**Collaborative picking robot arm on a floor column**

**Who needs it**
- Integrators of warehouse picking cells, who order under yearly contracts and keep few spares. People fill totes beside the arm, so it works without a fence.
- 3,000 a year.

**Work**
- Reach 1,300 mm; payload 12.5 kg hung from the tool face, tool included.
- Supplied with a gripping tool for tins, bottles and boxes up to 3 kg, lying close together in totes.
- Item tops 600 to 750 mm above the floor, 0.6 to 1.1 m from the column's axis, over a 200° sector.
- Tilt an item 25° either way and turn it 150° for a label camera.
- Tool speed 2 m/s at 1.1 m; return to a taught place within ±0.1 mm.
- Two shifts a day, 5 to 40 °C, cardboard dust and splashes: arm IP54.

**Safety**
- ISO 10218-1 and ISO/TS 15066.
- Survive a 250 N sideways push at the tool.
- If power fails at rest, the tool sinks 50 mm at most.

**Fits**
- Tool face ISO 9409-1-50-4-M6.
- Arm's foot: four M8 on a 170 mm circle and two 8 mm pins, as on customers' own stands.
- Floor: four M16 anchors on a 280 mm square; plate within 400 × 400 mm.
- Separate cabinet: 48 V DC, 615 W rated, serial bus, two stop lines. Air: 6 bar, 6 mm hose.

**Handling and cost**
- Arm without column 40 kg at most, for two people to lift.
- A faulty joint is changed on site in two hours with hand tools.
- Factory cost €12,000 at most, column and tool included.

**Maker**
- A robot builder with machining, welding, assembly and test halls, and regular suppliers of castings, forgings, sheet metal, plastics, rubber, gears, motors and electronics.

---

## What the arm must hold

The shoulder's worst case is the arm stretched level. With its centre 150 mm from the tool face and turned furthest out, the payload gives 12.5 kg × 9.81 × 1.477 m = 181 N m. I estimate 22 kg of arm beyond the shoulder, centred 0.64 m out: another 138 N m. The elbow sees 106 N m from the payload at 0.864 m and about 40 N m from its own link. At the wrist the payload's lever is 0.29 m, so 36 N m plus about 3 N m of its own weight.

## Choosing the form

| Choice | Taken | Rejected | Why it loses |
|---|---|---|---|
| Arm | six turning axes | four axes with a vertical slide | cannot tilt the item 25° |
| | | gantry | a frame over a 1.1 m radius stands far outside the 400 mm floor square |
| Grip | suction cup | fingers | need room beside items that lie close together |
| Gear | strain wave, 101:1 | planetary with 3 arcmin of play | 0.00087 rad × 1,300 mm = 1.1 mm at the tool |
| Air hoses | outside, in a conduit | through the joints | two 6 mm hoses span the 12 mm bore, so no power plug passes beside them |
| Brake | sprung pin and slipping star | spring-applied disc | its coil must lift the whole clamping force, 430 N in a large joint |

The links are 612.7 and 571.55 mm long, and the last wrist axis stands 119.85 mm further out: 1,304 mm. The upper tube runs 176 mm beside the base axis and the forearm 39 mm, which leaves 39.5 mm between their skins, so one folds beside the other until the wrist meets the shoulder at about 160°.

The suction tool is 307 mm long, so the cup hangs 424 mm below the wrist. A 680 mm column puts the shoulder at 861 mm. The wrist then works 163 to 313 mm above it, and the whole picking zone is in reach: it puts the first wrist 0.48 to 1.02 m from the shoulder, and the links span 0.23 to 1.18 m.

## Three joint sizes for six axes

The cost aim rules out six different joints. Base and shoulder share the large size, the elbow has the medium one, and the wrists share the small one.

| N m at the joint | Large | Medium | Small |
|---|---|---|---|
| Needed to hold | about 320 | about 146 | about 39 |
| Motor, rated | 330 | 150 | 53 |
| Motor, peak | 418 | 188 | 82 |
| Gear, peak | 433 | 204 | 107 |
| Brake slips, gear friction left out | 384 | 177 | 71 |

Shut in its housing, the large motor should give 4.4 N m for long: 4.4 × 101 × 0.75 = 333 N m. That is 4% over the estimated need, and the medium one's 150 N m is 3% over, so the heat of both must be measured before release. At 120°/s the large motor turns at 2,020 rpm.

A crossed roller bearing in each gear carries the next link. The hollow motor shaft runs in two ball bearings, with the rotor overhung behind them. A tube fixed in the output flange, 14 mm outside and 12 mm inside, runs through the shaft and brings the output's angle back to a 20-bit encoder under the lid. One count is 2π × 1,300 / 2²⁰ = 0.008 mm at full reach.

## Holding without power

When the coil lets go, a 5 mm pin drops between the three arms of a star on the motor shaft. The star slips between two linings to spare the gear: 2 × 0.35 × 430 N × 12.5 mm = 3.8 N m in the large joints. One 35 mm star serves all sizes; the spring force sets the torque. The motor turns 120° at most before the pin catches, or 1.2° at the joint. At full stretch, shoulder, elbow and first wrist together let a plumb tool sink up to 44 mm and one that points outward 63 mm, before any slip of the star.

## Links and couplings

Each housing is a tee: output at one end, lid at the other, a neighbouring link at the side. Rings slide into each other and are held by radial screws under a rubber band, so a joint comes off without a flange wider than the arm. At peak torque each of the sixteen M5 carries 418 N m / (16 × 69 mm) = 380 N.

The upper tube is 110 × 5 mm. At its bored end 330 N m gives 9 MPa, so stiffness decides: the forearm's 85 × 3.5 mm tube would bend three times as much there. Pins clock the bonded collars, so that the axes of shoulder, elbow and first wrist stay parallel.

A four-spoke sensor in the tool flange feels contact. The 250 N push puts 75 N m on it. If two spokes took it all as cantilevers, that is 75 N m / 46 mm × 8 mm / 36 mm³ = 360 MPa, hence 7075-T6, which yields at about 500 MPa.

## Materials and processes at 3,000 a year

| Pieces | Material | Process, and what it asks |
|---|---|---|
| Six housings in four forms | aluminium A380 | die-cast on three slides; 1° draft, stock on the bores |
| Elbow bend | aluminium A356 | sand-cast, as no straight slide draws its curved hollow |
| Arm tubes | aluminium 6061-T6 | extruded, ends bored |
| Foot, collars, end plates, tool plate, sensor housing | 6061-T6 | turned, drilled in jigs; foot also milled |
| Output flanges, sensor spokes | 7075-T6 | turned; spokes milled |
| Motor shafts | 42CrMo4 | turned, seats ground |
| Cable tubes | 6061-T6 | drawn tube, ground |
| Carriers | aluminium 5052-H32 | blanked |
| Encoder tethers | spring steel 301 | blanked |
| Brake stars, pressure plates | steel C45 | blanked; stars hardened |
| Pin guides | steel C45 | sawn, bored, hardened |
| Lids | PC-ABS | injection moulded |
| Gaskets; bands; slide rings | foam; NBR; PTFE | die-cut; moulded; cut from strip |
| Column | steel S235 | sawn and laser-cut, welded, then threaded and coated |
| Suction tool | 6061-T6 | turned; all but the coupler anodised |
| Boards | FR4 | etched, placed, reflowed |

The housings number 18,000 a year, which pays for casting dies where milling from solid would break the cost aim. Gears, motors, encoders, solenoids, bearings, ejector, cup and conduit are bought. The wrist gear needs a special 83 mm ring, as the stock ring is as wide as the 90 mm wrist.

## Leads, hoses and sealing

Power, bus and stop lines run from board to board through the cable tubes. Grommets hold the leads off the metal, and they twist between them. The conduit leaves the column near its top and loops at base and elbow. Conduit and hoses limit the dressed arm to ±120° at the base, ±30° of tilt and 180° of tool turn.

PTFE rings under rubber bands close the turning seams, O-rings the fixed ones, and foam the lids.

## Building and mending

Gear, shaft, bearings and rotor go into the housing from the output side as one cartridge. Board, brake and encoders follow from the lid side. The arm is built upward from the foot; leads are threaded at each coupling, and lids, tool and conduit come last. The drive board lies deepest under the lid, so a failed board means changing the whole joint.

## Check against the brief

None of the changes asked for below is in the model that follows: all must be made, and both questions to the buyer answered, before release.

| Target | Verdict |
|---|---|
| Reach 1,300 mm | met, 1,304 mm |
| 12.5 kg | met for short moves: at full stretch about 320 N m at the shoulder and 146 at the elbow, against motor peaks of 418 and 188; but the large and medium gears bear only 281 and 140 N m averaged over a cycle, so missed for continuous work there. Will the buyer take (281 − 138) / (9.81 × 1.477) = 9.9 kg there, or less if the arm weighs more than estimated? If not, both gears must grow a size, and their joints with them; in today's build the gears alone would add about 2 × 2.8 + 1.6 = 7.2 kg and take the arm past 40 kg, so they must be of a lighter one |
| 3 kg items | to be tested; the cup is rated 110 N against the item's 29 N, but needs a smooth face about 50 mm wide; the buyer must be asked which items lack one, and a cup found for them |
| Picking zone, 200° sector | met; 240° |
| Tilt 25°, turn 150° | met; 30° and 180° |
| 2 m/s at 1.1 m | met by the base axis, 2.3 m/s; contact limits near people may ask for less, so a safety laser scanner, not in the model yet, must be supplied with each arm, for the integrator to place in the cell and wire to the cabinet's safety board. It must slow the arm before anyone comes within reach, and until they have left, to a speed set by contact forces measured in the cell; it adds to the cost |
| ±0.1 mm | to be tested |
| 250 N push | missed without power; the wrist sees up to 103 N m plus the weight that it holds, against its gear's 107, and with the forearm hanging the elbow sees 250 N × 0.964 m = 241 N m, over its gear's 204 unless the joint yields first. On the stretched, leaning arm the push's 250 N × 1.595 m = 399 N m and the weight's 320 put up to √(399² + 320²) = 511 N m on the shoulder, over its gear's 433. With power on the joints must yield: the force sensor feels push and payload, the controller must add the arm's own weight, and the drives must go along with the push from 190 N m at the elbow, 95 at the wrists and a limit still to be set below 433 at the shoulder. Whether they are quick enough for a sudden knock is to be tested. Without power only the stars yield, and gear friction lifts their slip: the wrists' to about 71 / 0.75 = 95 N m, or 104 if set a tenth high, which barely spares the gear, but the elbow's to about 177 / 0.75 = 236 N m and the shoulder's to 384 / 0.75 = 512. These two stars must be set to slip below 204 and 433 N m, yet hold 146 and 320. If friction can't be counted on for holding, that leaves 146 / 101 = 1.45 to 204 × 0.75 / 101 = 1.51 N m at the elbow's star and 3.17 to 3.22 at the shoulder's, too narrow for a clutch set within a tenth, and a softer star slips further as it catches the arm. The stars' slip must therefore be measured with gear friction included before any of them is settled |
| Sink 50 mm | missed at full stretch: up to 63 mm with the tool pointing outward, 44 mm with it plumb, and any slip of the star adds to that. The pins must catch the stars sooner, yet still drop between their arms at full speed, so that free travel and slip together stay within 50 mm. A fourth arm on the star would cut the free travel to 63 × 3 / 4 = 47 mm, but at 3,030 rpm its gap passes in 3 ms, and the pin takes 4 ms to drop |
| Arm 40 kg | met, 33.5 kg; to be checked again if the gears grow |
| Floor plate, anchors, foot, tool face | met; plate 340 mm square |
| 48 V, 615 W | to be tested; one large axis at rated torque and full speed delivers 690 W, so the controller must slow the axes to hold the whole arm's draw to 615 W |
| Air supply | met, 6 mm union |
| IP54, two shifts, 5 to 40 °C | to be tested |
| Safety standards | missed until someone who is pinned can be freed by hand, as told below; the rest to be tested |
| Two-hour joint change, few spares | to be tested; four forms of joint serve all six axes |
| €12,000 | not costed; served by three joint sizes, die castings and one brake star; the whole bill, scanner included, must be priced before release |

Three points stay open. Without power it takes at least 384 N m / 0.7 m = 550 N to push the arm aside at the base or shoulder. That is too much for freeing someone who is pinned, and the knobs on the brake pins lie under screwed lids, so the brake pins of base, shoulder and elbow must pull out by hand from outside, without tools; someone must hold the arm up meanwhile, and the pulls need seals, and guards against a chance tug. Their grip has to be worked out too, as a loaded star presses on its pin with up to 230 N. The wrist brakes have no hand release, and must get one too unless someone pinned there is shown to be able to push free. At the worst corner of its range the base loop needs an estimated 705 of its 770 mm; that is little to spare, so it must be measured on the arm, and the loop lengthened if it pulls tight.

design.py (build123d, millimetres) builds the pieces and their assembly, and ends with product, the parts list, where each made piece names the folder of its shop programs. Part 1 of 4:

FILE: design.py
"""Six-axis collaborative picking arm (1,300 mm reach, 12.5 kg) on its column, with conduit and suction tool."""

from collections import defaultdict
from dataclasses import dataclass, replace
from functools import cache
from math import cos, radians, sin, tan

from build123d import *


# ---------------------------------------------------------------- axes and pose
SHOULDER_HEIGHT, UPPER_ARM, FOREARM = 180.7, 612.7, 571.55
UPPER_OFFSET, FOREARM_OFFSET, WRIST_OFFSET = 176, 39, 174.15  # sideways from axis 1
WRIST_STEP, FLANGE_STEP = 119.85, 116.55
HEADING, LEAN, ELBOW_ANGLE = 63, 6.8, 112.5  # shoulder axis from +x, upper arm from upright, forearm from upper arm
RATIO = 101  # 200 teeth on the flexspline, 202 in the output ring

# ---------------------------------------------------------------- shop sizes
PITCH = {2: 0.4, 2.5: 0.45, 3: 0.5, 4: 0.7, 5: 0.8, 6: 1, 8: 1.25}
CLEAR = {2: 2.4, 2.5: 2.9, 3: 3.4, 4: 4.5, 5: 5.5, 6: 6.6, 8: 8.5}
CAP_HEAD = {2: (3.8, 1.5), 2.5: (4.5, 2), 3: (5.5, 2.5), 4: (7, 3), 5: (8.5, 4), 6: (10, 5), 8: (13, 6)}  # across, key
BUTTON_SEAT = {4: (8, 2.4), 5: (10, 3)}  # counterbore: across, deep
G18, G14 = (9.728, 0.907), (13.157, 1.337)  # ISO 228 pipe threads: diameter, pitch
FINE = 1.5  # pitch of the threads of the suction tool, the foot's ports and the conduit elbow
LEAD_IN, PLAY, GLUE_GAP, TIGHT, PIN_TIGHT = 0.5, 0.05, 0.06, 0.03, 0.02  # the last four on the diameter
STOCK, DRAFT = 0.4, tan(radians(1))  # die castings
SUNK = 0.3  # countersunk heads lie this far under the ring


@dataclass(frozen=True)
class Size:
    """One size of joint. Its z axis runs from the output to the lid; the side port lies along +x."""

    name: str
    r: float  # barrel
    lip: float  # port axis to the output end
    port: float  # barrel axis to the port's shoulder
    band: float  # width of a seam
    spigot: float  # radius on which two rings couple
    radial: tuple  # coupling screws: thread, count
    rim: tuple  # rear opening: height on the axis, slant
    top: tuple  # lid: height on the axis, tilt, edge radius
    wall: float  # barrel
    gear: tuple  # catalogue size, length, width of the outer ring, width of the cam
    spline: tuple  # radii: teeth, output screws, output ring, gear screws
    bolt: tuple  # thread, gear screws and their length, output screws and their length
    plate: float  # gear end plate
    bearing: tuple  # name, bore, outside, width, inner ring's outside
    shoulder: float  # height of the step that the front bearing lies against
    motor: tuple  # radii of stator and air gap, stack, end winding
    board_z: float
    carrier_r: float
    post_r: float
    lid_posts: tuple
    phases: tuple  # motor leads: plug, diameter
    cooled: bool  # the bridge sheds its heat into shelves of the housing

    ring = property(lambda s: s.r - 1.5)  # outside of the coupling ring
    ring_end = property(lambda s: s.band - SEAM_GAP)
    mouth = property(lambda s: -s.lip)
    gear_r = property(lambda s: s.r - s.wall)
    gear_front = property(lambda s: 5 - s.lip)
    gear_back = property(lambda s: s.gear_front + s.gear[1])
    race_front = property(lambda s: s.gear_back - BRIM - s.gear[2])
    web_z = property(lambda s: s.gear_back + s.plate)
    front_bearing = property(lambda s: s.gear_front + 0.5)
    pilot_end = property(lambda s: s.front_bearing + s.bearing[3])
    cam_z = property(lambda s: s.pilot_end + 1)
    cam_r = property(lambda s: s.bearing[1] / 2 + s.shoulder)  # its seat on the shaft
    spring_z = property(lambda s: s.web_z - PLATE_LIP - SPRING_GAP)
    rear_bearing = property(lambda s: s.spring_z - s.bearing[3])
    stack_z = property(lambda s: s.web_z + 1 + s.motor[3])
    stack_end = property(lambda s: s.stack_z + s.motor[2])
    winding_top = property(lambda s: s.stack_end + s.motor[3])
    sleeve_end = property(lambda s: s.winding_top + WINDING_GAP if s.cooled else s.stack_end + SLEEVE_LIP)
    flange_floor = property(lambda s: -s.lip - 2.5)
    board_r = property(lambda s: s.gear_r - 2)
    board_top = property(lambda s: s.board_z + BOARD)
    plug_r = property(lambda s: s.board_r - 6.5)
    motor_plug = property(lambda s: MOTOR_PLUGS[s.phases[0]])
    lead_r = property(lambda s: s.board_r - 1.5)
    bridge_r = property(lambda s: 0.64 * s.board_r)
    carrier_z = property(lambda s: s.board_top + BOARD_POST)
    brake_z = property(lambda s: s.carrier_z - BRAKE_DROP)
    flats_z = property(lambda s: s.brake_z - CLUTCH / 2 - 1)
    reader_z = property(lambda s: s.carrier_z + CARRIER)
    shaft_end = property(lambda s: s.reader_z + CODE_RING_TOP)
    rear_z = property(lambda s: s.reader_z + REAR_POST[0])
    encoder_z = property(lambda s: s.rear_z - ENCODER_BOSS - ENCODER_HEIGHT)
    tube_end = property(lambda s: s.encoder_z + ENCODER_HUB)
    rim_plane = property(lambda s: Plane(Location((0, 0, s.rim[0]), (0, -s.rim[1], 0))))


LARGE = Size("Large", r=75, lip=82, port=81, band=13, spigot=69, radial=(5, 16), rim=(49, 19), top=(79, 9, 11), wall=4,
             gear=(32, 44, 24, 14), spline=(40.5, 50, 55, 66), bolt=(5, 12, 40, 16, 16), plate=6, bearing=("6005", 25, 47, 12, 32), shoulder=1.75,
             motor=(57.5, 37.5, 32, 6), board_z=25, carrier_r=42, post_r=63, lid_posts=(25, 13, 25), phases=("Heavy motor plug", 3), cooled=True)
MEDIUM = Size("Medium", r=59, lip=66, port=64, band=11, spigot=53, radial=(4, 12), rim=(39.5, 18), top=(68, 6, 10), wall=4,
              gear=(25, 37, 19, 12), spline=(32, 37.5, 42.5, 51), bolt=(4, 12, 35, 16, 16), plate=5, bearing=("6805", 25, 37, 7, 28.8), shoulder=1,
              motor=(42.5, 26, 23, 4.5), board_z=20, carrier_r=34, post_r=48, lid_posts=(18, 15, 18), phases=("Heavy motor plug", 2), cooled=True)
SMALL = Size("Small", r=45, lip=58.85, port=50, band=11, spigot=39, radial=(4, 12), rim=(30, 17), top=(55.5, 3, 9), wall=3.5,
             gear=(20, 28, 16, 9), spline=(25, 29, 33.5, 37.5), bolt=(3, 12, 30, 16, 12), plate=4, bearing=("6804", 20, 32, 7, 23.8), shoulder=1,
             motor=(29, 18, 16, 4), board_z=7.5, carrier_r=26, post_r=35, lid_posts=(18, 18, 18), phases=("Motor plug", 1.4), cooled=False)
BEND_DROP = UPPER_OFFSET - FOREARM_OFFSET - MEDIUM.lip - MEDIUM.band  # forearm axis to the bend's wide end
LONG = replace(SMALL, port=WRIST_OFFSET - FOREARM_OFFSET - SMALL.lip - SMALL.band)  # second wrist

# ---------------------------------------------------------------- common to all joints
BLEND, PORT_STEP = 10, 0.5  # between barrel and port; the port is this much slimmer
SEAM_GAP, BAND_PROUD, BAND_PUSH, SLIDE_RING = 0.5, 0.1, 0.3, (0.5, 5)
BAND_GRIP, SLIDE_RING_ARC = 1, 359.7  # a band is moulded this much under its seat's radius, three times the mould's tolerance; the ends of the strip butt
COLLAR_STOP, COLLAR_SEAL, COLLAR_GROOVE = 1.5, 1.5, 1.2  # width of a collar's stop, cord of the O-ring round it, and the gap that squeezes it by a fifth
LID_WALL, LID_NOSE, LID_BEAD, LID_SEAT, LID_RECESS = 2.4, 2, (1.3, 4.5), 2, 7.5
LID_GAP, GASKET, GASKET_GAP, GASKET_WIDTH = 0.5, 3, 2, 3.5  # foam, squeezed by a third
WEB, SLEEVE, SLEEVE_LIP, RIB = 6, 3, 2.5, 6  # gear shoulder, stator sleeve, its stop and the post ribs
WINDOW_R, WINDOW_DROP = 14, 2  # cable way from the port into the barrel, just under the board
BRIM, PLATE_LIP, SPRING_GAP = 3, 2, 1.5
GEAR_PIN, GEAR_PIN_ANGLE = (3, 12), 90  # clocks the end plate to the gear and to the housing
SHAFT_BORE, SHAFT_TAIL, KEY = 15, 18, (8, 3, 1.8)  # key: long, square, deep in the shaft
CABLE_TUBE = (14, 12)  # a power plug passes through it
POST_ANGLES, BOARD_POST, POST_STUD, POST_FLATS = (60, 180, 300), 15, 8, 5.5
POST_HOLE = 3.1  # the carrier is centred on the posts' studs
BOARD, CARRIER, CARRIER_EAR, CARRIER_LUG, REAR_PLATE = 1.6, 3, 10, 15, 0.5
STAR, STAR_R, STAR_ARMS, STAR_ARM, STAR_HUB_R = 2, 17.5, 3, 6, 15  # one star serves all three sizes
STAR_FLANK = 18  # degrees from an arm to the pin that lies flat on its flank
STAR_BUSH, STAR_PLAY, SHAFT_FLATS = (20, 3), 0.1, 16.8  # bush: outside, wide; the two flats drive the pressure plates
LINING, PRESSURE_PLATE, BRAKE_SPRING, BRAKE_SHIM = 1, 1.5, (18.5, 25, 2.5), (25, 1)  # spring: bore, outside, fitted; shim: outside, thick
BRAKE_WAVE = (0.3, 3)  # the spring's strip and its waves; each nested turn presses with 70 N
CLUTCH = STAR + 2 * (LINING + PRESSURE_PLATE)
CIRCLIP, CIRCLIP_GROOVE = 1.2, (17, 1.3)  # DIN 471 for an 18 mm shaft
BRAKE_PIN, BRAKE_STROKE, BRAKE_DROP, PIN_PLAY = 5, 2.5, 5, 0.04  # its axis lies this far under the carrier
GUIDE, GUIDE_R, GUIDE_SCREWS, GUIDE_THREAD = (6, 32, 12), STAR_R + 0.5, 25, 6  # the pin's guide: along the pin, wide, high; its face; its screws apart
SOLENOID, SOLENOID_ANGLE, SOLENOID_HOLES, SOLENOID_THREAD = (16, 18, 15), 128, 12, 2.6
ARMATURE, ARMATURE_PLAY, RELEASE_ROD = (7, 8), 0.4, 2  # across, long with its stop washer
STOP_WASHER = 0.5
READER_R, READER_HEIGHT, READER_SCREW_R, CODE_RING_R, CODE_RING_TOP = 24.5, 6, 21.5, 17, 4.2
ENCODER_R, ENCODER_HEIGHT, ENCODER_HUB, ENCODER_BEARING = 18.5, 7, 6, (10, 5.8)  # the output encoder; radius and height of its bearing's balls
ENCODER_BOSS, ENCODER_SCREW_R, READER_PIN, READER_SLOT = 0.5, 12.5, (2, 8), 3
REAR_PLATE_R, REAR_POST_R, REAR_POST = 28, 27.5, (14, 4, 2.5, 4)  # its posts: long, stud, thread, across flats
REAR_SLOT, LEAF, LEAF_PAIRS = 1, 0.6, ((15, 10.8, 3.5, 0), (23, 20.8, 5, 90))  # each pair: radius inside its round slot, offset, root, angle
GROMMET, GROMMET_BORE, GROMMET_LIP, GROMMET_PLUG, GROMMET_SQUEEZE = (14, 3), 5, 1, 6, 0.4  # head: across, high
CABLE_TIE, LEAD_CLIP, LEAD_CLIP_Z, LEAD_CLIP_LIFT = (2.5, 1), (12, 18), 40, 5  # tie: wide, thick; the clip's foot, its place from a tube's end and its height
SET_SCREW, SET_SCREW_Z, SET_SCREW_ANGLE = (2, 3), 1.5, 215  # in the hubs of the encoder rings
POWER_PLUG, POWER_PITCH, SOCKET_PIN = (5.2, 10.2, 15), 5, 1.8
SIGNAL_PLUG, SIGNAL_PITCH = (4.2, 4, 6), 1  # deep, wide without its poles, high
SIGNAL_PLUGS = {2: "Two-pole plug", 3: "Three-pole plug", 4: "Signal plug", 5: "Five-pole plug", 6: "Six-pole plug"}
POLES = {"thermistor": 2, "brake": 3, "motor encoder": 4, "output encoder": 4, "data": 5, "onward data": 5, "socket": 6,
         **{f"gauge {k}": 4 for k in range(1, 5)}}  # on one board, plugs of the same size have the same pin-out
MOTOR_PLUGS = {"Motor plug": ((5.2, 13.5, 15), 3.5, 1.8), "Heavy motor plug": ((8.2, 21.5, 22), 6.5, 2.8)}  # size, pitch, pin hole
PLUG_ANGLES = {"onward power": 32, "data": 80, "motor encoder": 98, "brake": 157, "output encoder": 198, "thermistor": 220, "motor": 248, "power": 279, "onward data": 335}
LEAD_NOTCH, LOOP = 5, 7.5  # depth of the board's notch for the motor leads, radius of the bus's bends
BRIDGE_ANGLES = {"U": 209, "V": 130, "W": 317}
WINDING_GAP, SHELF, HEAT_PAD, HEAT_PAD_GAP = 0.7, 20, (22, 5, 2), 2.5

# ---------------------------------------------------------------- arms
UPPER_TUBE, FOREARM_TUBE = (110, 5), (85, 3.5)  # outside, wall
LAP, SEAT_CUT = 25, 0.5  # bonded length of a collar and what is bored from the tube's wall there
TUBE_PIN, TUBE_PIN_ANGLE = (4, 8), 180  # clocks each collar in its tube, so that axes 2, 3 and 4 are parallel
SHOULDER_FLARE, FLARE = 32, 14
BEND_REACH = 80
BEND_WALLS, SAND_STOCK, CORE_PRINT = (7.5, 5.5, 4.5, 4.5, 4.5, 5.5, 7.5), 2.8, 40  # a wall every 15 degrees
UPPER_START = LARGE.port + LARGE.band + SHOULDER_FLARE
UPPER_LENGTH = UPPER_ARM - UPPER_START - MEDIUM.port - MEDIUM.band - FLARE
FOREARM_START = BEND_REACH + SMALL.band + FLARE
FOREARM_LENGTH = FOREARM - FOREARM_START - SMALL.port - SMALL.band - FLARE

# ---------------------------------------------------------------- foot and column
FOOT_R, FOOT_RIM, FOOT_BORE = 95, 20, 133
FOOT_TOP = SHOULDER_HEIGHT - LARGE.lip - LARGE.band
FOOT_BOLT_R, FOOT_CLOCK, FOOT_PINS, FOOT_PIN, FOOT_PIN_LENGTH = 85, 10, (22.5, 202.5), 8, 20  # four M8 on 170 mm, two pins
SCALLOP_R, SCALLOP_FLOOR, SCALLOP_FLANK, FOOT_BOLT_SEAT = 8.5, 24, 40, 15
FOOT_PORT_Z, SOCKET_ANGLE, BLANK_ANGLE, ARM_SOCKET, BLANK = 10.5, 115, -45, 16, 12
FOOT_SLOT = 10  # for the second pin
COLUMN_HEIGHT, COLUMN_WALL = 680, 5
TOP_PLATE = 20
FLOOR_HOLE, TOP_THREAD = 120, 13
FLOOR_PLATE, FLOOR_SIDE, FLOOR_EDGE, ANCHOR_PITCH, ANCHOR_HOLE = 15, 340, 0.5, 280, 18
OUTLET_Z, OUTLET_ANGLE, OUTLET_THREAD, OUTLET_BEND, OUTLET_NOSE = COLUMN_HEIGHT - 36, -15, 25, 22, 16
OUTLET_SEAT = (FOOT_R - 0.5, 52)  # the flat under the elbow, milled across the dressed weld: from the axis, long
EJECTOR, EJECTOR_Z, EJECTOR_HOLES = (36, 50, 100), 440, 60
INLET_Z, VALVE_SOCKET_Z = 335, 300
M8_SOCKET, M8_STUD, UNION, UNION_STUD = (8, 0.5), 9, (14, 1), 22
HATCH, COVER, COVER_ANGLE, COVER_EDGE = (70, 160, 10), 2, 30, 10  # opening: wide, high, corner

# ---------------------------------------------------------------- tool flange, from the tool face inward
TOOL_SPIGOT, TOOL_RECESS, TOOL_BOLT_R, TOOL_PIN = 63, (31.5, 6), 25, 6  # ISO 9409-1-50-4-M6
TOOL_PROUD, TOOL_PLATE, TOOL_HUB_R, TOOL_GROOVE, TOOL_SEAL = 6.5, 13, 18, (30.55, 8.5, 2.15), (61, 1.5)
TOOL_BODY = FLANGE_STEP - SMALL.lip - SMALL.band
FLEXURE_Z, FLEXURE, FLEXURE_HOLE, FLEXURE_RADII, SPOKE = 20, 6, 8, (15, 23, 33), 6
SPOKE_FILLET, GAUGE, GAUGE_R = 1.5, (2, 3, 0.3), 17  # the gauges lie at the hub's end of the spokes, which bend most there
TOOL_PIN_LENGTH, HUB_THREAD, HUB_SCREW_R, RIM_SCREW_R, TOOL_POST, TOOL_BOARD_R = 12, 7.5, 10, 27.5, 6, 35
TOOL_THREAD, HUB_PIN, HUB_PIN_R = 8.5, (5, 10), 10.5  # no hole passes the seal
TOOL_SOCKET_Z, TOOL_SOCKET_ANGLE = 40, 90
TOOL_PLUGS = {"power": (0, 0), "data": (8, 0), "socket": (3, 13), "gauge 1": (-5, 13), "gauge 2": (-14, 13), "gauge 3": (-14, -13), "gauge 4": (-5, -13)}
TOOL_LEADS = {"power": (2.4, 0, 2.5), "data": (0.9, 3.5, 2)}  # each pair in the last joint's grommet: diameter, x, half its pitch
LEAD_HOLE, LEAD_HOLE_AT = 9.5, (-10, 0)  # passes the gauges' plugs

# ---------------------------------------------------------------- suction tool, from the tool face outward
ADAPTER_R, ADAPTER_RIM, ADAPTER, ADAPTER_SEAT, AIR_PORT_Z, AIR_WAY = 38, 15, 22, 9, 8, 12
SUCTION_TUBE = (44, 160)
SUCTION_BORE, TUBE_THREAD, STUD, TAPPED, RELIEF, RELIEF_DEPTH = 34, 36, 13, 16, 3.15, 1.2
COUPLER, COUPLER_THREAD = (42, 24), 20
CUP_HOLDER, CUP_NOSE = (40, 46), (28, 24)
AIR_FITTING, CUP_FITTING, CUP = 14, 9, (50, 22)
CUP_NECK = 7
HOLDER_PLUG, HOLDER_PORTS = (5, 5), ((CUP_HOLDER[0] / 2, 82, 20), (CUP_NOSE[0] / 2, 40, 55))  # two gauge ports, shut by screws: radius, angle, z
VACUUM_ANGLE, SENSOR_ANGLE, BLOW_ANGLE, BLOW_Z = 180, 270, 260, 26
SENSOR_THREAD, COUPLER_GROOVES, TOOL_CLOCK = 5, (5, 15), 47
ADAPTER_PORTS = ((VACUUM_ANGLE, G18), (SENSOR_ANGLE, (SENSOR_THREAD, PITCH[SENSOR_THREAD])))
CAN, CAN_HEADING, RING_PULL = (73, 110), 42, (32, 20)

# ---------------------------------------------------------------- conduit
CONDUIT, CONDUIT_BORE, CORRUGATION = 30, 23, (11, 2)  # corrugation: pitch, depth
CONDUIT_TAIL, CUFF, GLAND_NUT = 20, (35, 16), (48, 12)  # past the last holder; its end cuff and the elbow's nut: across, long
HOSE, SWITCH_LEAD = 6, 3.5
STRAP, HOLDER_LIFT = (18, 2), 33  # the conduit's centre stands this far off the tube
CLIP_SCREW_Y, CLIP_EAR, CLIP_SLIT = 22.5, 5, 1
UPPER_HOLDERS, FOREARM_HOLDERS = (171, 479), (120, 486)


# ================================================================ sketches and patterns
def section(points):
    """Half section of a round piece from (radius, z) corners; a third number breaks the corner, or rounds it if negative."""
    with BuildSketch() as half:
        with BuildLine():
            Polyline([p[:2] for p in points], close=True)
        make_face()
        for r, z, edge in (p for p in points if len(p) == 3):
            corner = half.vertices().sort_by_distance((r, z, 0))[0]
            chamfer(corner, edge) if edge > 0 else fillet(corner, -edge)
    return Plane.XZ * half.face()


def ring_section(inner, outer, z0, z1, edge=0):
    return section([(r, z, edge) if edge else (r, z) for r, z in ((inner, z0), (outer, z0), (outer, z1), (inner, z1))])


def round_piece(half):
    with BuildPart() as piece:
        revolve(half, Axis.Z)
    return piece.part


def corners(face):
    """The vertices at which an outline kinks."""
    def kinks(vertex):
        ways = [edge % end for edge in face.edges() for end in (0, 1) if (edge @ end - Vector(vertex)).length < 0.001]
        return ways[0].cross(ways[1]).length > 0.01
    return [v for v in face.vertices() if kinks(v)]


def polar(r, angle, z=0):
    return Vector(r * cos(radians(angle)), r * sin(radians(angle)), z)


def circle_of(r, count, z=0, start=0):
    return [polar(r, start + 360 * k / count, z) for k in range(count)]


def outward(r, angle, z):
    """A place on a cylinder about z, with its own z pointing out."""
    return Rot(0, 0, angle) * Pos(r, 0, z) * Rot(0, 90, 0)


def bore(places, d, depth):
    """Cuts a hole at each place, down that place's z axis."""
    with Locations(*places):
        Cylinder(d / 2, depth, align=BELOW, mode=Mode.SUBTRACT)


ABOVE, BELOW = (Align.CENTER, Align.CENTER, Align.MIN), (Align.CENTER, Align.CENTER, Align.MAX)
FLIP = Rot(180, 0, 0)


def radial_places(size, r):
    """A coupling's screws, from the outer ring's shoulder: the four countersunk ones, and the rest."""
    count = size.radial[1]
    places = [outward(r, 360 * (k + 1) / count, size.ring_end / 2) for k in range(count)]
    return places[:: count // 4], [p for k, p in enumerate(places) if k % (count // 4)]


def port_seam(size):
    return Pos(size.port, 0, 0) * Rot(0, 90, 0)


def output_seam(size):
    return Pos(0, 0, size.mouth - size.band)


def cut_outer_ring(size, seam):
    """The coupling ring that slides over a spigot: band seat, bore with lead-in, and screw seats."""
    end = size.ring_end
    add(seam * round_piece(section([(0, -1), (size.spigot, -1), (size.spigot, end - LEAD_IN), (size.spigot + LEAD_IN, end), (size.ring, end),
                                    (size.ring, 0), (size.r + 5, 0), (size.r + 5, end + 4), (0, end + 4)])), mode=Mode.SUBTRACT)
    cut_screw_seats(size, seam)


def cut_screw_seats(size, seam):
    d = size.radial[0]
    hole, deep, cone, (across, seat) = CLEAR[d] / 2, size.spigot - size.ring - 1, 1.12 * d + SUNK, BUTTON_SEAT[d]
    countersink = round_piece(section([(0, deep), (hole, deep), (hole, hole - cone), (cone + 0.2, 0.2), (0, 0.2)]))
    counterbore = round_piece(section([(0, deep), (hole, deep), (hole, -seat), (across / 2, -seat), (across / 2, 0.2), (0, 0.2)]))
    add([seam * p * tool for tool, places in zip((countersink, counterbore), radial_places(size, size.ring)) for p in places], mode=Mode.SUBTRACT)


def spigot_wall(size):
    return 2 * size.radial[0] - 1.5


def tap_spigot(size, seam):
    bore([seam * p for places in radial_places(size, size.spigot) for p in places], size.radial[0], spigot_wall(size) + 1)


def gear_screws(size, z):
    return circle_of(size.spline[3], size.bolt[1], z, 180 / size.bolt[1])


def output_screws(size, z):
    return circle_of(size.spline[1], size.bolt[3], z)


def posts(size, z):
    return [polar(size.post_r, angle, z) for angle in POST_ANGLES]


def reader_screws(z):
    return circle_of(READER_SCREW_R, 3, z, SOLENOID_ANGLE + 60)


def reader_pins(z):
    return circle_of(READER_SCREW_R, 3, z, SOLENOID_ANGLE)[1:]


def rear_posts(z):
    return [polar(REAR_POST_R, angle, z) for angle in POST_ANGLES]


def encoder_screws(z):
    return circle_of(ENCODER_SCREW_R, 3, z)


def gear_pin(size, z):
    return [polar(size.spline[3], GEAR_PIN_ANGLE, z)]


def guide_place(z):
    """The middle of the guide's face toward the star, with x pointing outward along the brake pin."""
    return Rot(0, 0, SOLENOID_ANGLE) * Pos(GUIDE_R, 0, z)


def guide_screws(z):
    return [Pos(GUIDE[0] / 2, way * GUIDE_SCREWS / 2, z) for way in (-1, 1)]


def solenoid_screws(x):
    return [Pos(x, way * SOLENOID_HOLES / 2, 0) * Rot(0, -90, 0) for way in (-1, 1)]


# ================================================================ housings
@cache
def tee_skin(size):
    """Barrel and side port, blended, with the stock on both machined ends."""
    with BuildPart() as skin:
        Cylinder(size.r, 4 * size.r, rotation=(0, 0, 180))
        with BuildSketch(Plane.YZ.rotated((90, 0, 0))):
            Circle(size.r - PORT_STEP)
        extrude(amount=2 * size.r)
        fillet([e for e in skin.edges() if e.geom_type not in (GeomType.LINE, GeomType.CIRCLE)], BLEND)
        split(bisect_by=Plane.XY.offset(size.mouth - STOCK))
        split(bisect_by=Plane.YZ.offset(size.port + size.ring_end + STOCK), keep=Keep.BOTTOM)
        split(bisect_by=size.rim_plane, keep=Keep.BOTTOM)
    return skin.part


@cache
def gear_room(size):
    """Gear bore and stator bore as cast."""
    mouth, shoulder, stop, end = size.mouth - STOCK, size.web_z - STOCK, size.stack_end - STOCK, size.sleeve_end
    gear, stator, lip = size.gear_r - STOCK / 2, size.motor[0] - STOCK / 2, size.motor[0] - 2
    return round_piece(section([(0, mouth), (gear, mouth), (gear - DRAFT * (shoulder - mouth), shoulder, -1), (stator, shoulder),
                                (stator - DRAFT * (stop - shoulder), stop, -0.8), (lip, stop), (lip - 0.3, end), (0, end)]))


@cache
def rear_room(size):
    """The room under the lid, which runs down round the stator sleeve between three post ribs. A shelf reaches in over the winding under each half bridge."""
    floor, end, sleeve, top = size.web_z + WEB, size.sleeve_end, size.motor[0] + SLEEVE, size.r + 5
    height = size.board_z - floor
    with BuildPart() as room:
        revolve(section([(0, end), (sleeve, end), (sleeve + DRAFT * (end - floor), floor, -1), (size.gear_r + 0.6 - DRAFT * (top - floor), floor, -1),
                         (size.gear_r + 0.6, top), (0, top)]), Axis.Z)
        with BuildSketch(Plane.XY.offset(floor - 1)):
            with PolarLocations(sleeve - 2.5, 3, POST_ANGLES[0]):
                Rectangle(size.r - sleeve + 3, RIB + 2 * height * tan(radians(1)), align=(Align.MIN, Align.CENTER))
        extrude(amount=height + 1, taper=1, mode=Mode.SUBTRACT)
        if size.cooled:
            tip, root = size.bridge_r - HEAT_PAD[0] / 2 - 1, sleeve - 1
            with BuildSketch(Plane.XY.offset(end)):
                with Locations(*[Rot(0, 0, angle) * Pos((tip + root) / 2, 0) for angle in BRIDGE_ANGLES.values()]):
                    RectangleRounded(root - tip, SHELF, 2)
            extrude(amount=size.board_z - HEAT_PAD_GAP - end, taper=5, mode=Mode.SUBTRACT)
    return room.part


@cache
def port_room(size):
    """The hollow of the side port, and its cable window through the barrel."""
    end, r = size.port + size.ring_end + STOCK, size.spigot - STOCK
    with BuildPart() as room:
        with Locations(Rot(0, 90, 0)):
            Cone(r - DRAFT * end, r, end, align=ABOVE)
        Cylinder(size.gear_r + SLEEVE, 4 * size.r, rotation=(0, 0, 180), mode=Mode.SUBTRACT)
        with Locations(outward(size.gear_r - 5, 0, size.board_z - WINDOW_DROP)):
            Cone(WINDOW_R - 0.6, WINDOW_R, size.wall + 6, align=ABOVE)
        add(rear_room(size), mode=Mode.SUBTRACT)
    return room.part


def housing(size):
    with BuildPart() as tee:
        add(tee_skin(size))
        for room in (port_room, rear_room, gear_room):
            add(room(size), mode=Mode.SUBTRACT)
        stator = size.motor[0] + GLUE_GAP / 2
        revolve(section([(0, size.mouth - 1), (size.r + 4, size.mouth - 1), (size.r + 4, size.mouth), (size.gear_r, size.mouth, LEAD_IN), (size.gear_r, size.web_z),
                         (stator, size.web_z, LEAD_IN), (stator, size.stack_end), (0, size.stack_end)]), Axis.Z, mode=Mode.SUBTRACT)
        bore(gear_screws(size, size.web_z + WEB + 1), size.bolt[0], WEB + 1)
        bore(gear_pin(size, size.web_z + WEB + 1), GEAR_PIN[0] + 0.1, WEB + 1)
        bore(posts(size, size.board_z), 3, POST_STUD)
        cut_outer_ring(size, port_seam(size))
    return tee.part


def bend_body(insets):
    """The elbow bend narrows from the elbow's barrel to the forearm's as it turns through a right angle."""
    with BuildPart() as body:
        for angle, inset in zip(range(0, 91, 15), insets):
            c, s, wide, slim = cos(radians(angle)), sin(radians(angle)), MEDIUM.r - inset, SMALL.r - inset
            throat = Vector(BEND_REACH - (BEND_REACH - wide) * c, 0, (BEND_DROP - slim) * s - BEND_DROP)
            back = Vector(BEND_REACH - (BEND_REACH + wide) * c, 0, (BEND_DROP + slim) * s - BEND_DROP)
            with BuildSketch(Plane((throat + back) / 2, x_dir=throat - back, z_dir=(throat - back).cross(Vector(0, 1, 0)))):
                Circle((throat - back).length / 2)
        loft()
    return body.part


BEND_SEAMS = ((MEDIUM, Pos(0, 0, -BEND_DROP) * FLIP), (SMALL, Pos(BEND_REACH, 0, 0) * Rot(0, 90, 0)))


def bend_skin():
    with BuildPart() as skin:
        add(bend_body([0] * len(BEND_WALLS)))
        for size, seam in BEND_SEAMS:
            with Locations(seam):
                Cylinder(size.r, size.ring_end + SAND_STOCK, align=ABOVE)
    return skin.part


def bend_core():
    """With a print at each end."""
    with BuildPart() as core:
        add(bend_body(BEND_WALLS))
        for size, seam in BEND_SEAMS:
            with Locations(seam):
                Cylinder(size.r - BEND_WALLS[0], CORE_PRINT, align=ABOVE)
    return core.part


def make_elbow_bend():
    # Sand-cast, as no straight slide draws its hollow; its walls are thicker than a die casting's
    with BuildPart() as bend:
        add(bend_skin())
        add(bend_core(), mode=Mode.SUBTRACT)
        for size, seam in BEND_SEAMS:
            cut_outer_ring(size, seam)
    return bend.part


# ================================================================ lids, bands and seals
def slanted(size, half, angle):
    """A round body, drawn out a little toward the port and sheared up toward it."""
    shift, slope = LID_NOSE / 2, tan(radians(angle))
    stretch = 1 + shift / size.r
    return round_piece(half).transform_geometry(Matrix([[stretch, 0, 0, shift], [0, 1, 0, 0], [slope * stretch, 0, 1, slope * shift], [0, 0, 0, 1]]))


def lid_dome(size, inset):
    height, tilt, edge = size.top
    crown, corner = (0, height - inset), (size.r - 1.5 - inset, height - size.r / 16 - inset)
    with BuildSketch() as half:
        with BuildLine():
            Polyline(crown, (0, 0), (size.r + 0.3 - inset, 0), corner)
            TangentArc(crown, corner, tangent=(1, 0))
        make_face()
        fillet(half.vertices().sort_by_distance((*corner, 0))[0], edge - inset)
    return slanted(size, Plane.XZ * half.face(), tilt)


def lid_plane(size):
    return size.rim_plane.offset(LID_GAP)


def lid_seats(size):
    """Where the lid lies on its three posts, with x pointing outward."""
    return [Rot(0, 0, angle) * Pos(size.post_r, 0, size.reader_z + post) for angle, post in zip(POST_ANGLES, size.lid_posts)]


def cut_notches(seats, width):
    for seat in seats:
        with BuildSketch(Plane(seat)) as notch:
            with Locations((10, 0)):
                SlotCenterToCenter(20, width)
        extrude(notch.sketch, amount=25, taper=-2, mode=Mode.SUBTRACT)


@cache
def lid_skin(size):
    base, (proud, high) = size.rim[0] + LID_GAP + 0.3, LID_BEAD
    with BuildPart() as skin:
        add(lid_dome(size, 0))
        add(slanted(size, section([(0, base - 2), (size.r + proud + 0.1, base - 2), (size.r + proud - 0.2, base + high - 0.5, -2), (size.r - 8, base + high + 1), (0, base + high + 1)]), size.rim[1]))
        split(bisect_by=lid_plane(size))
        cut_notches([seat * Pos(0, 0, LID_SEAT) for seat in lid_seats(size)], LID_RECESS)
        bore([seat * Pos(0, 0, LID_SEAT) for seat in lid_seats(size)], CLEAR[3], LID_SEAT)
    return skin.part


@cache
def lid_room(size):
    """The hollow, with the rebate that hides the gasket."""
    seat = size.rim[0] + GASKET_GAP / cos(radians(size.rim[1]))
    with BuildPart() as room:
        add(lid_dome(size, LID_WALL))
        add(slanted(size, section([(0, seat - 4), (size.r + 0.3, seat - 4), (size.r + 0.15, seat), (0, seat)]), size.rim[1]))
        cut_notches(lid_seats(size), LID_RECESS + 3.5)
    return room.part


def lid(size):
    with BuildPart() as shell:
        add(lid_skin(size))
        add(lid_room(size), mode=Mode.SUBTRACT)
    return shell.part


def lid_gasket(size):
    stretch = 1 / cos(radians(size.rim[1]))
    with BuildPart() as gasket:
        with BuildSketch():
            with Locations(((LID_NOSE / 2 + 0.4) * stretch, 0)):
                Ellipse((size.r + LID_NOSE / 2 - 0.3) * stretch, size.r)
            Ellipse((size.r - GASKET_WIDTH) * stretch, size.r - GASKET_WIDTH, mode=Mode.SUBTRACT)
        extrude(amount=GASKET)
    return gasket.part


def band_step(size):
    return size.band - SLIDE_RING[1] + BAND_PUSH


def band_section(size):
    """As moulded. The rebate holds the slide ring and presses its edge onto the next housing."""
    inner, outer, end = size.ring - BAND_GRIP, size.r + BAND_PROUD, size.band - 0.2
    return section([(inner, 0), (outer, 0, -0.5), (outer, end, -0.5), (inner + SLIDE_RING[0], end), (inner + SLIDE_RING[0], band_step(size)), (inner, band_step(size))])


def tube_band_section(size):
    """As moulded, for the fixed seam at a tube's end. It lies on the whole ring, shuts the screw seats and hides the collar's O-ring."""
    inner, outer, end = size.ring - BAND_GRIP, size.r + BAND_PROUD, size.ring_end + COLLAR_GROOVE - 0.2
    return section([(inner, 0), (outer, 0, -0.5), (outer, end, -0.5), (inner, end)])


def collar_seal(size):
    return 2 * (size.spigot + COLLAR_STOP), COLLAR_SEAL


def slide_ring(size):
    with BuildPart() as strip:
        revolve(ring_section(size.ring, size.ring + SLIDE_RING[0], 0, SLIDE_RING[1]), Axis.Z, SLIDE_RING_ARC)
    return strip.part


# ================================================================ made pieces inside a joint
def flange_section(size):
    """Spigot and stop collar, pilot in the output ring, seat of the front bearing, press seat of the cable tube, and a rounded mouth for the leads."""
    tip, stop, recess = size.mouth - size.band + 0.5, size.mouth - SEAM_GAP, size.spigot - spigot_wall(size)
    spigot, pilot, collar = size.spigot - PLAY / 2, size.spline[0] + 1 - PLAY / 2, size.gear_r - 0.4
    seat, relief, tube = size.bearing[2] / 2, size.bearing[2] / 2 - size.shoulder - 0.5, (CABLE_TUBE[0] - TIGHT) / 2
    return section([(recess, tip), (spigot, tip, LEAD_IN), (spigot, stop), (collar, stop), (collar, 2 - size.lip, LEAD_IN), (size.spline[2], 2 - size.lip),
                    (size.spline[2], size.gear_front), (pilot, size.gear_front), (pilot, size.pilot_end, LEAD_IN), (seat, size.pilot_end, LEAD_IN),
                    (seat, size.front_bearing), (relief, size.front_bearing), (relief, size.front_bearing - 1), (tube, size.front_bearing - 1, LEAD_IN),
                    (tube, size.flange_floor + 1.5), (CABLE_TUBE[1] / 2, size.flange_floor + 1.5), (CABLE_TUBE[1] / 2, size.flange_floor, -1.2), (recess, size.flange_floor)])


def output_flange(size):
    with BuildPart() as flange:
        revolve(flange_section(size), Axis.Z)
        bore(output_screws(size, size.gear_front), CLEAR[size.bolt[0]], size.gear_front - size.flange_floor)
        tap_spigot(size, output_seam(size))
    return flange.part


def end_plate_section(size):
    """Its hub reaches into the flexspline and holds the rear bearing and the wave spring."""
    seat, rim, hub = size.bearing[2] / 2, size.gear_r - PLAY / 2, size.bearing[2] / 2 + 4
    return section([(seat, size.rear_bearing, LEAD_IN), (hub, size.rear_bearing, LEAD_IN), (hub, size.gear_back), (rim, size.gear_back, LEAD_IN), (rim, size.web_z, LEAD_IN),
                    (seat - 3, size.web_z, LEAD_IN), (seat - 3, size.web_z - PLATE_LIP), (seat, size.web_z - PLATE_LIP)])


def end_plate(size):
    with BuildPart() as plate:
        revolve(end_plate_section(size), Axis.Z)
        bore(gear_screws(size, size.web_z), CLEAR[size.bolt[0]], size.plate)
        bore(gear_pin(size, size.web_z), GEAR_PIN[0] - PIN_TIGHT, size.plate)
    return plate.part


def shaft_section(size, stock=0):
    """Seats from the output back: bearing, cam, collar, bearing, rotor, then the tail for brake and encoder. Stock is left for grinding."""
    r, cam_end, tail_z, end = size.bearing[1] / 2, size.cam_z + size.gear[3], circlip_grooves(size)[0] - 1.5, size.shaft_end
    seat, cam, collar, rotor, tail = r + TIGHT / 5 + stock, size.cam_r + TIGHT / 2 + stock, size.cam_r + 0.8, r - 0.5 - GLUE_GAP / 2, SHAFT_TAIL / 2
    return section([(SHAFT_BORE / 2, size.front_bearing), (seat, size.front_bearing, LEAD_IN + stock), (seat, size.pilot_end), (cam, size.pilot_end, 0.3 + stock), (cam, cam_end),
                    (collar, cam_end), (collar, size.rear_bearing), (seat, size.rear_bearing), (seat, size.stack_z), (rotor, size.stack_z),
                    (rotor, tail_z), (tail, tail_z), (tail, end, LEAD_IN), (SHAFT_BORE / 2, end)])


def circlip_grooves(size):
    """Their lower walls. Shim, spring and the star's clutch lie between the two circlips, and press each against its groove's far wall."""
    return size.brake_z - CLUTCH / 2 - BRAKE_SPRING[2] - BRAKE_SHIM[1] - CIRCLIP, size.brake_z + CLUTCH / 2 + CIRCLIP - CIRCLIP_GROOVE[1]


def key_place(size):
    return outward(size.cam_r - KEY[2], 0, size.cam_z + size.gear[3] / 2)


def motor_shaft(size):
    with BuildPart() as shaft:
        revolve(shaft_section(size), Axis.Z)
        for z in circlip_grooves(size):
            revolve(ring_section(CIRCLIP_GROOVE[0] / 2, SHAFT_TAIL, z, z + CIRCLIP_GROOVE[1]), Axis.Z, mode=Mode.SUBTRACT)
        add(key_place(size) * make_key(), mode=Mode.SUBTRACT)
        with Locations((0, 0, size.flats_z)), PolarLocations(SHAFT_FLATS / 2 + 1, 2):
            Box(2, SHAFT_TAIL, size.shaft_end - size.flats_z, align=ABOVE, mode=Mode.SUBTRACT)
    return shaft.part


def cable_tube_section(size, stock=0):
    outer, inner, start = CABLE_TUBE[0] / 2 + stock, CABLE_TUBE[1] / 2, size.flange_floor + 1.5
    return section([(inner, start, LEAD_IN), (outer, start, 0.3 + stock), (outer, size.tube_end, 0.3 + stock), (inner, size.tube_end, LEAD_IN)])


def make_brake_star():
    """Small and thin, as the pin must stop it dead: 0.065 J at 3,030 rpm."""
    first = SOLENOID_ANGLE + 180 / STAR_ARMS
    with BuildPart() as star:
        with BuildSketch() as outline:
            with PolarLocations(STAR_HUB_R, STAR_ARMS, first):
                Rectangle(STAR_HUB_R, STAR_ARM)
            for side in (-1, 1):  # the flanks are undercut, so that they press square to the pin and can't wedge it out
                with PolarLocations(STAR_HUB_R, STAR_ARMS, first + side * STAR_FLANK):
                    Rectangle(STAR_HUB_R, BRAKE_PIN, mode=Mode.SUBTRACT)
            Circle(STAR_HUB_R)
            Circle(STAR_R, mode=Mode.INTERSECT)
            fillet([v for v in outline.vertices() if abs(v.Y) > 0.01], 0.5)
            Circle((STAR_BUSH[0] + STAR_PLAY) / 2, mode=Mode.SUBTRACT)
        extrude(amount=STAR)
    return star.part


def make_pressure_plate():
    """Carries a lining, and slides along the shaft's two flats as the linings wear."""
    with BuildSketch() as eye:
        Circle((SHAFT_TAIL + STAR_PLAY) / 2)
        Rectangle(SHAFT_FLATS + STAR_PLAY, 2 * SHAFT_TAIL, mode=Mode.INTERSECT)
    with BuildPart() as plate:
        Cylinder(STAR_HUB_R, PRESSURE_PLATE, align=ABOVE)
        extrude(eye.sketch, amount=PRESSURE_PLATE, mode=Mode.SUBTRACT)
    return plate.part


def make_pin_guide():
    """Hardened bar under the carrier. It takes the star's blow from the pin; the solenoid on its back only pulls."""
    with BuildPart() as guide:
        with Locations((GUIDE[0] / 2, 0, BRAKE_DROP)):
            Box(*GUIDE, align=BELOW)
        bore([outward(GUIDE[0], 0, 0)], BRAKE_PIN + PIN_PLAY, GUIDE[0])
        bore(guide_screws(BRAKE_DROP), 3, GUIDE_THREAD)
        with Locations(*solenoid_screws(0)):
            CounterSinkHole(CLEAR[2] / 2, 1.12 * 2, counter_sink_angle=90)
    return guide.part


def carrier_outline(size):
    """A ring with three ears for the posts, and a lug for the pin's guide, notched for the solenoid."""
    with BuildSketch() as outline:
        Circle(size.carrier_r)
        with PolarLocations(size.post_r / 2, 3, POST_ANGLES[0]):
            SlotCenterToCenter(size.post_r, CARRIER_EAR)
        with Locations(guide_place(0) * Pos(GUIDE[0] / 2, 0)):
            RectangleRounded(CARRIER_LUG, GUIDE_SCREWS + CARRIER_EAR, CARRIER_EAR / 2)
        with Locations(guide_place(0) * Pos(GUIDE[0] - 0.3, 0)):
            RectangleRounded(size.r, SOLENOID[1] + 0.6, 1.5, align=(Align.MIN, Align.CENTER), mode=Mode.SUBTRACT)
        fillet(corners(outline.face()), 1.5)
        Circle(SHAFT_TAIL / 2 + 4, mode=Mode.SUBTRACT)
    return outline.face()


def carrier(size):
    with BuildPart() as plate:
        extrude(carrier_outline(size), amount=CARRIER, dir=(0, 0, 1))
        bore(posts(size, CARRIER), POST_HOLE, CARRIER)
        bore(reader_pins(CARRIER), READER_PIN[0] - PIN_TIGHT, CARRIER)
        bore(reader_screws(CARRIER) + rear_posts(CARRIER), 2.5, CARRIER)
        with Locations(*[guide_place(0) * p for p in guide_screws(CARRIER)]):
            CounterSinkHole(CLEAR[3] / 2, 1.12 * 3, counter_sink_angle=90)
    return plate.part


def leaf_slots(r, offset, root, angle):
    """A round slot that is crossed only by two parallel leaves."""
    with BuildSketch() as slots:
        Circle(r + REAR_SLOT)
        Circle(r, mode=Mode.SUBTRACT)
        with Locations((-root, offset - LEAF / 2 - REAR_SLOT)):
            Rectangle(2 * r, r, align=Align.MIN)
        mirror(about=Plane.XZ)
        Circle(r + REAR_SLOT, mode=Mode.INTERSECT)
        with Locations((-root, offset), (-root, -offset)):
            Rectangle(2 * r, LEAF, align=(Align.MIN, Align.CENTER), mode=Mode.SUBTRACT)
        fillet([v for face in slots.faces() for v in corners(face)], 0.3)
    return Rot(0, 0, angle) * slots.sketch


def make_rear_plate():
    """The output encoder's tether. Two pairs of leaves at right angles let its middle follow the cable tube (2.5 N and 280 MPa at 0.2 mm off centre), but not turn (325 N m a radian)."""
    slots = [leaf_slots(*pair) for pair in LEAF_PAIRS]
    with BuildPart() as plate:
        with BuildSketch() as outline:
            Circle(REAR_PLATE_R)
            with Locations(*rear_posts(0)):
                Circle(3)
            fillet(corners(outline.face()), 3)
            Circle(CABLE_TUBE[1] / 2, mode=Mode.SUBTRACT)
            for places, d in ((rear_posts(0), 2.5), (encoder_screws(0), 2)):
                with Locations(*places):
                    Circle(CLEAR[d] / 2, mode=Mode.SUBTRACT)
            add(slots, mode=Mode.SUBTRACT)
        extrude(amount=REAR_PLATE)
    return plate.part


def board_flat(size):
    return size.board_r - 5


def plug_place(size, name):
    """All plugs stand upright outside the carrier, and pull out toward the lid."""
    r = size.carrier_r + 1 + size.motor_plug[0][0] / 2 if name == "motor" else size.plug_r
    return Rot(0, 0, PLUG_ANGLES[name]) * Pos(r, 0, size.board_top)


def plug_name(use):
    return SIGNAL_PLUGS[POLES[use]] if use in POLES else "Power plug"


def drive_board(size):
    """The bus passes its flat, and the stator's leads lie in an open notch."""
    sizes, phase_pitch, phase_pin = size.motor_plug
    with BuildPart() as board:
        with BuildSketch():
            Circle(size.board_r)
            with Locations((board_flat(size), 0)):
                Rectangle(20, 2 * size.board_r, align=(Align.MIN, Align.CENTER), mode=Mode.SUBTRACT)
            Circle(size.bearing[1] / 2 + 1.5, mode=Mode.SUBTRACT)
            with Locations(*posts(size, 0)):
                Circle(1.6, mode=Mode.SUBTRACT)
            with PolarLocations(size.board_r, 1, PLUG_ANGLES["motor"]):
                RectangleRounded(2 * LEAD_NOTCH, 2 * phase_pitch + 9, 1.5, mode=Mode.SUBTRACT)
            for use, pitch, pins, d in (("power", POWER_PITCH, 2, SOCKET_PIN), ("onward power", POWER_PITCH, 2, SOCKET_PIN), ("motor", phase_pitch, 3, phase_pin)):
                with Locations(Pos(0, 0, -size.board_top) * plug_place(size, use)), GridLocations(0, pitch, 1, pins):
                    Circle(d / 2, mode=Mode.SUBTRACT)
        extrude(amount=BOARD)
    return board.part

# ================================================================ bought pieces inside a joint
def flexspline(size):
    teeth, brim = size.spline[0], size.spline[3] - size.bolt[0]
    with BuildPart() as hat:
        revolve(section([(teeth - 0.6, size.cam_z), (teeth, size.cam_z), (teeth, size.gear_back - 1.2), (brim, size.gear_back - 1.2), (brim, size.gear_back - BRIM),
                         (size.gear_r - PLAY / 2, size.gear_back - BRIM), (size.gear_r - PLAY / 2, size.gear_back), (brim, size.gear_back),
                         (brim, size.gear_back - 0.6), (teeth - 0.6, size.gear_back - 0.6)]), Axis.Z)
        bore(gear_screws(size, size.gear_back), CLEAR[size.bolt[0]], BRIM)
        bore(gear_pin(size, size.gear_back), GEAR_PIN[0] + 0.1, BRIM)
    return hat.part


def roller_ring(size):
    """Outer ring of the crossed roller bearing, with its vee race and the seat of the grease seal."""
    inner, back, outer = size.spline[2] + 0.05, size.gear_back - BRIM, size.gear_r - PLAY / 2
    vee, middle = race(size)
    with BuildPart() as ring:
        revolve(section([(inner + vee, size.race_front), (outer, size.race_front), (outer, back), (inner, back), (inner, middle + vee), (inner + vee, middle),
                         (inner, middle - vee), (inner, size.race_front + 3), (inner + vee, size.race_front + 3)]), Axis.Z)
        bore(gear_screws(size, back), CLEAR[size.bolt[0]], size.gear[2])
    return ring.part


def race(size):
    return (size.spline[3] - size.spline[2] - size.bolt[0] / 2) / 2, size.race_front + size.gear[2] / 2 + 1.5


def output_ring(size):
    # Toothed ring and inner ring of the crossed roller bearing; the row of rollers is one ridge
    teeth, outer, back, cam_end = size.spline[0] + 0.05, size.spline[2], size.gear_back - BRIM - 0.5, size.cam_z + size.gear[3]
    vee, middle = race(size)
    with BuildPart() as ring:
        revolve(section([(teeth + 0.95, size.gear_front, 0.3), (outer, size.gear_front, 0.3), (outer, middle - vee), (outer + vee, middle), (outer, middle + vee), (outer, back),
                         (teeth + 1, back), (teeth + 1, cam_end), (teeth, cam_end), (teeth, size.cam_z), (teeth + 0.95, size.cam_z)]), Axis.Z)
        bore(output_screws(size, size.gear_front + 11), size.bolt[0], 11)
    return ring.part


def wave_generator(size):
    # The oval cam and its thin ball bearing are one round body
    hole, outer, end = size.cam_r, size.spline[0] - 0.65, size.cam_z + size.gear[3]
    with BuildPart() as cam:
        revolve(section([(hole, size.cam_z), (outer, size.cam_z), (outer, end), (outer - 1.5, end), (outer - 1.5, end - 1.5), (outer - 5, end - 1.5), (outer - 5, end),
                         (outer - 7, end), (outer - 7, end - 4), (hole + 4, end - 4), (hole + 4, end), (hole, end, 0.3)]), Axis.Z)
        with Locations((hole, 0, size.cam_z)):
            Box(2 * (KEY[1] - KEY[2] + 0.2), KEY[1], size.gear[3], align=ABOVE, mode=Mode.SUBTRACT)
    return cam.part


def grease_seal(size):
    inner, outer, z = size.spline[2], size.spline[2] + 0.05 + race(size)[0], size.race_front
    return round_piece(section([(inner + 0.4, z + 0.2), (outer, z + 0.2), (outer, z + 3), (inner + 0.4, z + 3), (inner - 0.45, z + 2.2), (inner - 0.45, z + 1.6)]))


def stator(size):
    outer, gap, stack, winding = size.motor
    a, b = size.stack_z, size.stack_end
    return round_piece(section([(gap, a), (gap + 1, a), (gap + 1, a - winding, -2), (outer - 3, a - winding, -2), (outer - 3, a), (outer, a), (outer, b),
                                (outer - 3, b), (outer - 3, b + winding, -2), (gap + 1, b + winding, -2), (gap + 1, b), (gap, b)]))


def rotor(size):
    """Steel hub with sixteen magnets."""
    with BuildPart() as hub:
        revolve(ring_section(size.bearing[1] / 2 - 0.5, size.motor[1] - 0.5, size.stack_z, size.stack_end), Axis.Z)
        with BuildSketch(Plane.XY.offset(size.stack_z)):
            with PolarLocations(size.motor[1], 16):
                Rectangle(5, 1)
        extrude(amount=size.motor[2], mode=Mode.SUBTRACT)
    return hub.part


def bearing_inner(size):
    # The row of balls is one bead, and the two rubber seals are left out
    name, hole, outside, wide, land = size.bearing
    with BuildPart() as ring:
        revolve(ring_section(hole / 2, land / 2, 0, wide, 0.3), Axis.Z)
        with Locations((0, 0, wide / 2)):
            Torus((hole + outside) / 4, (outside - hole) / 7)
    return ring.part


def bearing_outer(size):
    name, hole, outside, wide, land = size.bearing
    with BuildPart() as ring:
        revolve(ring_section(land / 2 + 0.2, outside / 2, 0, wide, 0.3), Axis.Z)
        with Locations((0, 0, wide / 2)):
            Torus((hole + outside) / 4, (outside - hole) / 7 + 0.03, mode=Mode.SUBTRACT)
    return ring.part


def wave_spring(size):
    return round_piece(ring_section(size.bearing[2] / 2 - 2, size.bearing[2] / 2 - 0.2, 0, SPRING_GAP))


@cache
def make_key():
    with BuildPart() as key:
        with BuildSketch():
            SlotOverall(KEY[0], KEY[1])
        extrude(amount=KEY[1])
    return key.part


def make_star_bush():
    return round_piece(ring_section((SHAFT_TAIL - PLAY) / 2, STAR_BUSH[0] / 2, -STAR_BUSH[1] / 2, STAR_BUSH[1] / 2, 0.3))


def make_brake_lining():
    return round_piece(ring_section(STAR_BUSH[0] / 2 + 0.25, STAR_HUB_R, 0, LINING))


def make_brake_spring():
    # 4 mm high when free. One of its nested turns is drawn, a little into the plate that it presses
    (hole, outside, fitted), (strip, waves) = BRAKE_SPRING, BRAKE_WAVE
    with BuildPart() as spring:
        for angle in range(20, 380, 10):
            lift = (fitted + 0.2 - strip) * (1 - cos(radians(waves * angle))) / 2
            with BuildSketch(Plane(polar(hole / 2, angle, lift), x_dir=polar(1, angle), z_dir=polar(1, angle - 90))):
                Rectangle((outside - hole) / 2, strip, align=Align.MIN)
        loft()
    return spring.part


def make_thrust_washer():
    return round_piece(ring_section(SHAFT_TAIL / 2 + 0.05, BRAKE_SHIM[0] / 2, 0, BRAKE_SHIM[1]))


def make_circlip():
    r = CIRCLIP_GROOVE[0] / 2
    with BuildPart() as clip:
        with BuildSketch():
            with Locations((-0.5, 0)):
                Circle(r + 1.9)
            with PolarLocations(r + 1.9, 2, -14, 56):
                Circle(2)
                Circle(1, mode=Mode.SUBTRACT)
            Circle(r, mode=Mode.SUBTRACT)
            Rectangle(2 * r, 1.5, align=(Align.MIN, Align.CENTER), mode=Mode.SUBTRACT)
        extrude(amount=CIRCLIP)
    return clip.part


def make_heat_pad():
    """As sold; the two transistors of a half bridge squeeze it by a quarter."""
    with BuildPart() as pad:
        Box(*HEAT_PAD, align=ABOVE)
    return pad.part


def solenoid(release):
    """Coil frame along x, behind the guide. The armature has twice the play that the pin's tilt needs, so no side load reaches it."""
    with BuildPart() as case:
        with Locations((GUIDE[0] + SOLENOID[0] / 2, 0)):
            Box(*SOLENOID)
        fillet(case.edges().filter_by(Axis.Z), 1.5)
        bore([outward(GUIDE[0] + BRAKE_STROKE + ARMATURE[1], 0, 0)], ARMATURE[0] + ARMATURE_PLAY, SOLENOID[0])
        bore(solenoid_screws(GUIDE[0]), 2, SOLENOID_THREAD)
        if release:
            bore([outward(GUIDE[0] + SOLENOID[0], 0, 0)], RELEASE_ROD + ARMATURE_PLAY, SOLENOID[0])
    return case.part


def brake_pin(release):
    """With the lid off, a knob on its tail frees the brake by hand; the wrists have none."""
    r, core, rod, start = BRAKE_PIN / 2, ARMATURE[0] / 2, RELEASE_ROD / 2, GUIDE[0] + BRAKE_STROKE
    end, knob = start + ARMATURE[1], start + SOLENOID[0] + 0.8
    tail = [(rod, end), (rod, knob), (r, knob), (r, knob + 1.2, 0.3), (0, knob + 1.2)] if release else [(0, end)]
    return round_piece(section([(0, 0), (r, 0, 0.3), (r, start + STOP_WASHER), (core, start + STOP_WASHER), (core, end), *tail]))


def make_stop_washer():
    """Brass, on the armature's shoulder. It ends the stroke on the guide, to whose steel the bare armature would cling when the coil pulls."""
    start = GUIDE[0] + BRAKE_STROKE
    return round_piece(ring_section(BRAKE_PIN / 2, ARMATURE[0] / 2, start, start + STOP_WASHER))


def set_screw_place(shaft):
    return outward(shaft / 2 + SET_SCREW[1], SET_SCREW_ANGLE, SET_SCREW_Z)


def code_ring(shaft, outer):
    """Held by a set screw; the motor's is first set to its reading gap with a feeler."""
    r, hub = (shaft + PLAY) / 2, shaft / 2 + SET_SCREW[1]
    with BuildPart() as ring:
        revolve(section([(r, 0.3, 0.3), (hub, 0.3), (hub, CODE_RING_TOP - 1.5), (outer, CODE_RING_TOP - 1.5), (outer, CODE_RING_TOP), (r, CODE_RING_TOP)]), Axis.Z)
        bore([set_screw_place(shaft)], SET_SCREW[0], SET_SCREW[1] + 1)
    return ring.part


def reader_section(inner, outer, height):
    throat, ceiling = ENCODER_BEARING[0] - 0.3, CODE_RING_TOP + 0.4
    return section([(inner, 0), (outer, 0, 0.3), (outer, height, 0.3), (throat, height), (throat, ceiling), (inner, ceiling)])


def make_encoder_reader():
    """One pin stands in a round hole and the other in a slot that points at it, so their distance may scatter."""
    first, second = reader_pins(READER_HEIGHT)
    with BuildPart() as reader:
        revolve(reader_section(CODE_RING_R + 1.5, READER_R, READER_HEIGHT), Axis.Z)
        bore(reader_screws(READER_HEIGHT), CLEAR[2.5], READER_HEIGHT)
        bore([first], READER_PIN[0] + PIN_TIGHT, READER_HEIGHT)
        with BuildSketch(Plane(second, x_dir=first - second, z_dir=(0, 0, 1))):
            SlotOverall(READER_SLOT, READER_PIN[0] + PIN_TIGHT)
        extrude(amount=-READER_HEIGHT, mode=Mode.SUBTRACT)
    return reader.part


def make_output_encoder_ring():
    # Its hub runs in the case's ball bearing, whose row of balls is one bead
    r, z = ENCODER_BEARING
    with BuildPart() as ring:
        add(code_ring(CABLE_TUBE[0], ENCODER_R - 3))
        revolve(ring_section((CABLE_TUBE[0] + PLAY) / 2, r - 0.5, CODE_RING_TOP, ENCODER_HEIGHT), Axis.Z)
        bore([(0, 0, ENCODER_HEIGHT)], GROMMET[0] + 2, ENCODER_HEIGHT - ENCODER_HUB)  # room for the grommet's lip
        with Locations((0, 0, z)):
            Torus(r, 0.8)
    return ring.part


def make_output_encoder_case():
    """It rides on the cable tube, clear of the reader below, and touches the rear plate with three bosses only."""
    r, z = ENCODER_BEARING
    with BuildPart() as case:
        revolve(reader_section(ENCODER_R - 2, ENCODER_R, ENCODER_HEIGHT), Axis.Z)
        with Locations(*encoder_screws(ENCODER_HEIGHT)):
            Cylinder(2.2, ENCODER_BOSS, align=ABOVE)
        bore(encoder_screws(ENCODER_HEIGHT + ENCODER_BOSS), 2, ENCODER_HEIGHT)
        with Locations((0, 0, z)):
            Torus(r, 0.83, mode=Mode.SUBTRACT)
        bore([outward(ENCODER_R, SET_SCREW_ANGLE, SET_SCREW_Z)], SET_SCREW[0] + 0.2, 3)
    return case.part


def make_rear_grommet():
    # Snaps into the rear plate, and stands still while the tube turns under it; its slit is left out
    hole, seat, outer, top = GROMMET_BORE / 2, (CABLE_TUBE[1] + GROMMET_SQUEEZE) / 2, GROMMET[0] / 2, REAR_PLATE + GROMMET[1]
    return round_piece(section([(hole, -GROMMET_LIP, -0.5), (seat - 0.4, -GROMMET_LIP), (outer - 0.2, 0), (seat, 0), (seat, REAR_PLATE), (outer, REAR_PLATE), (outer, top), (hole, top, -1.5)]))
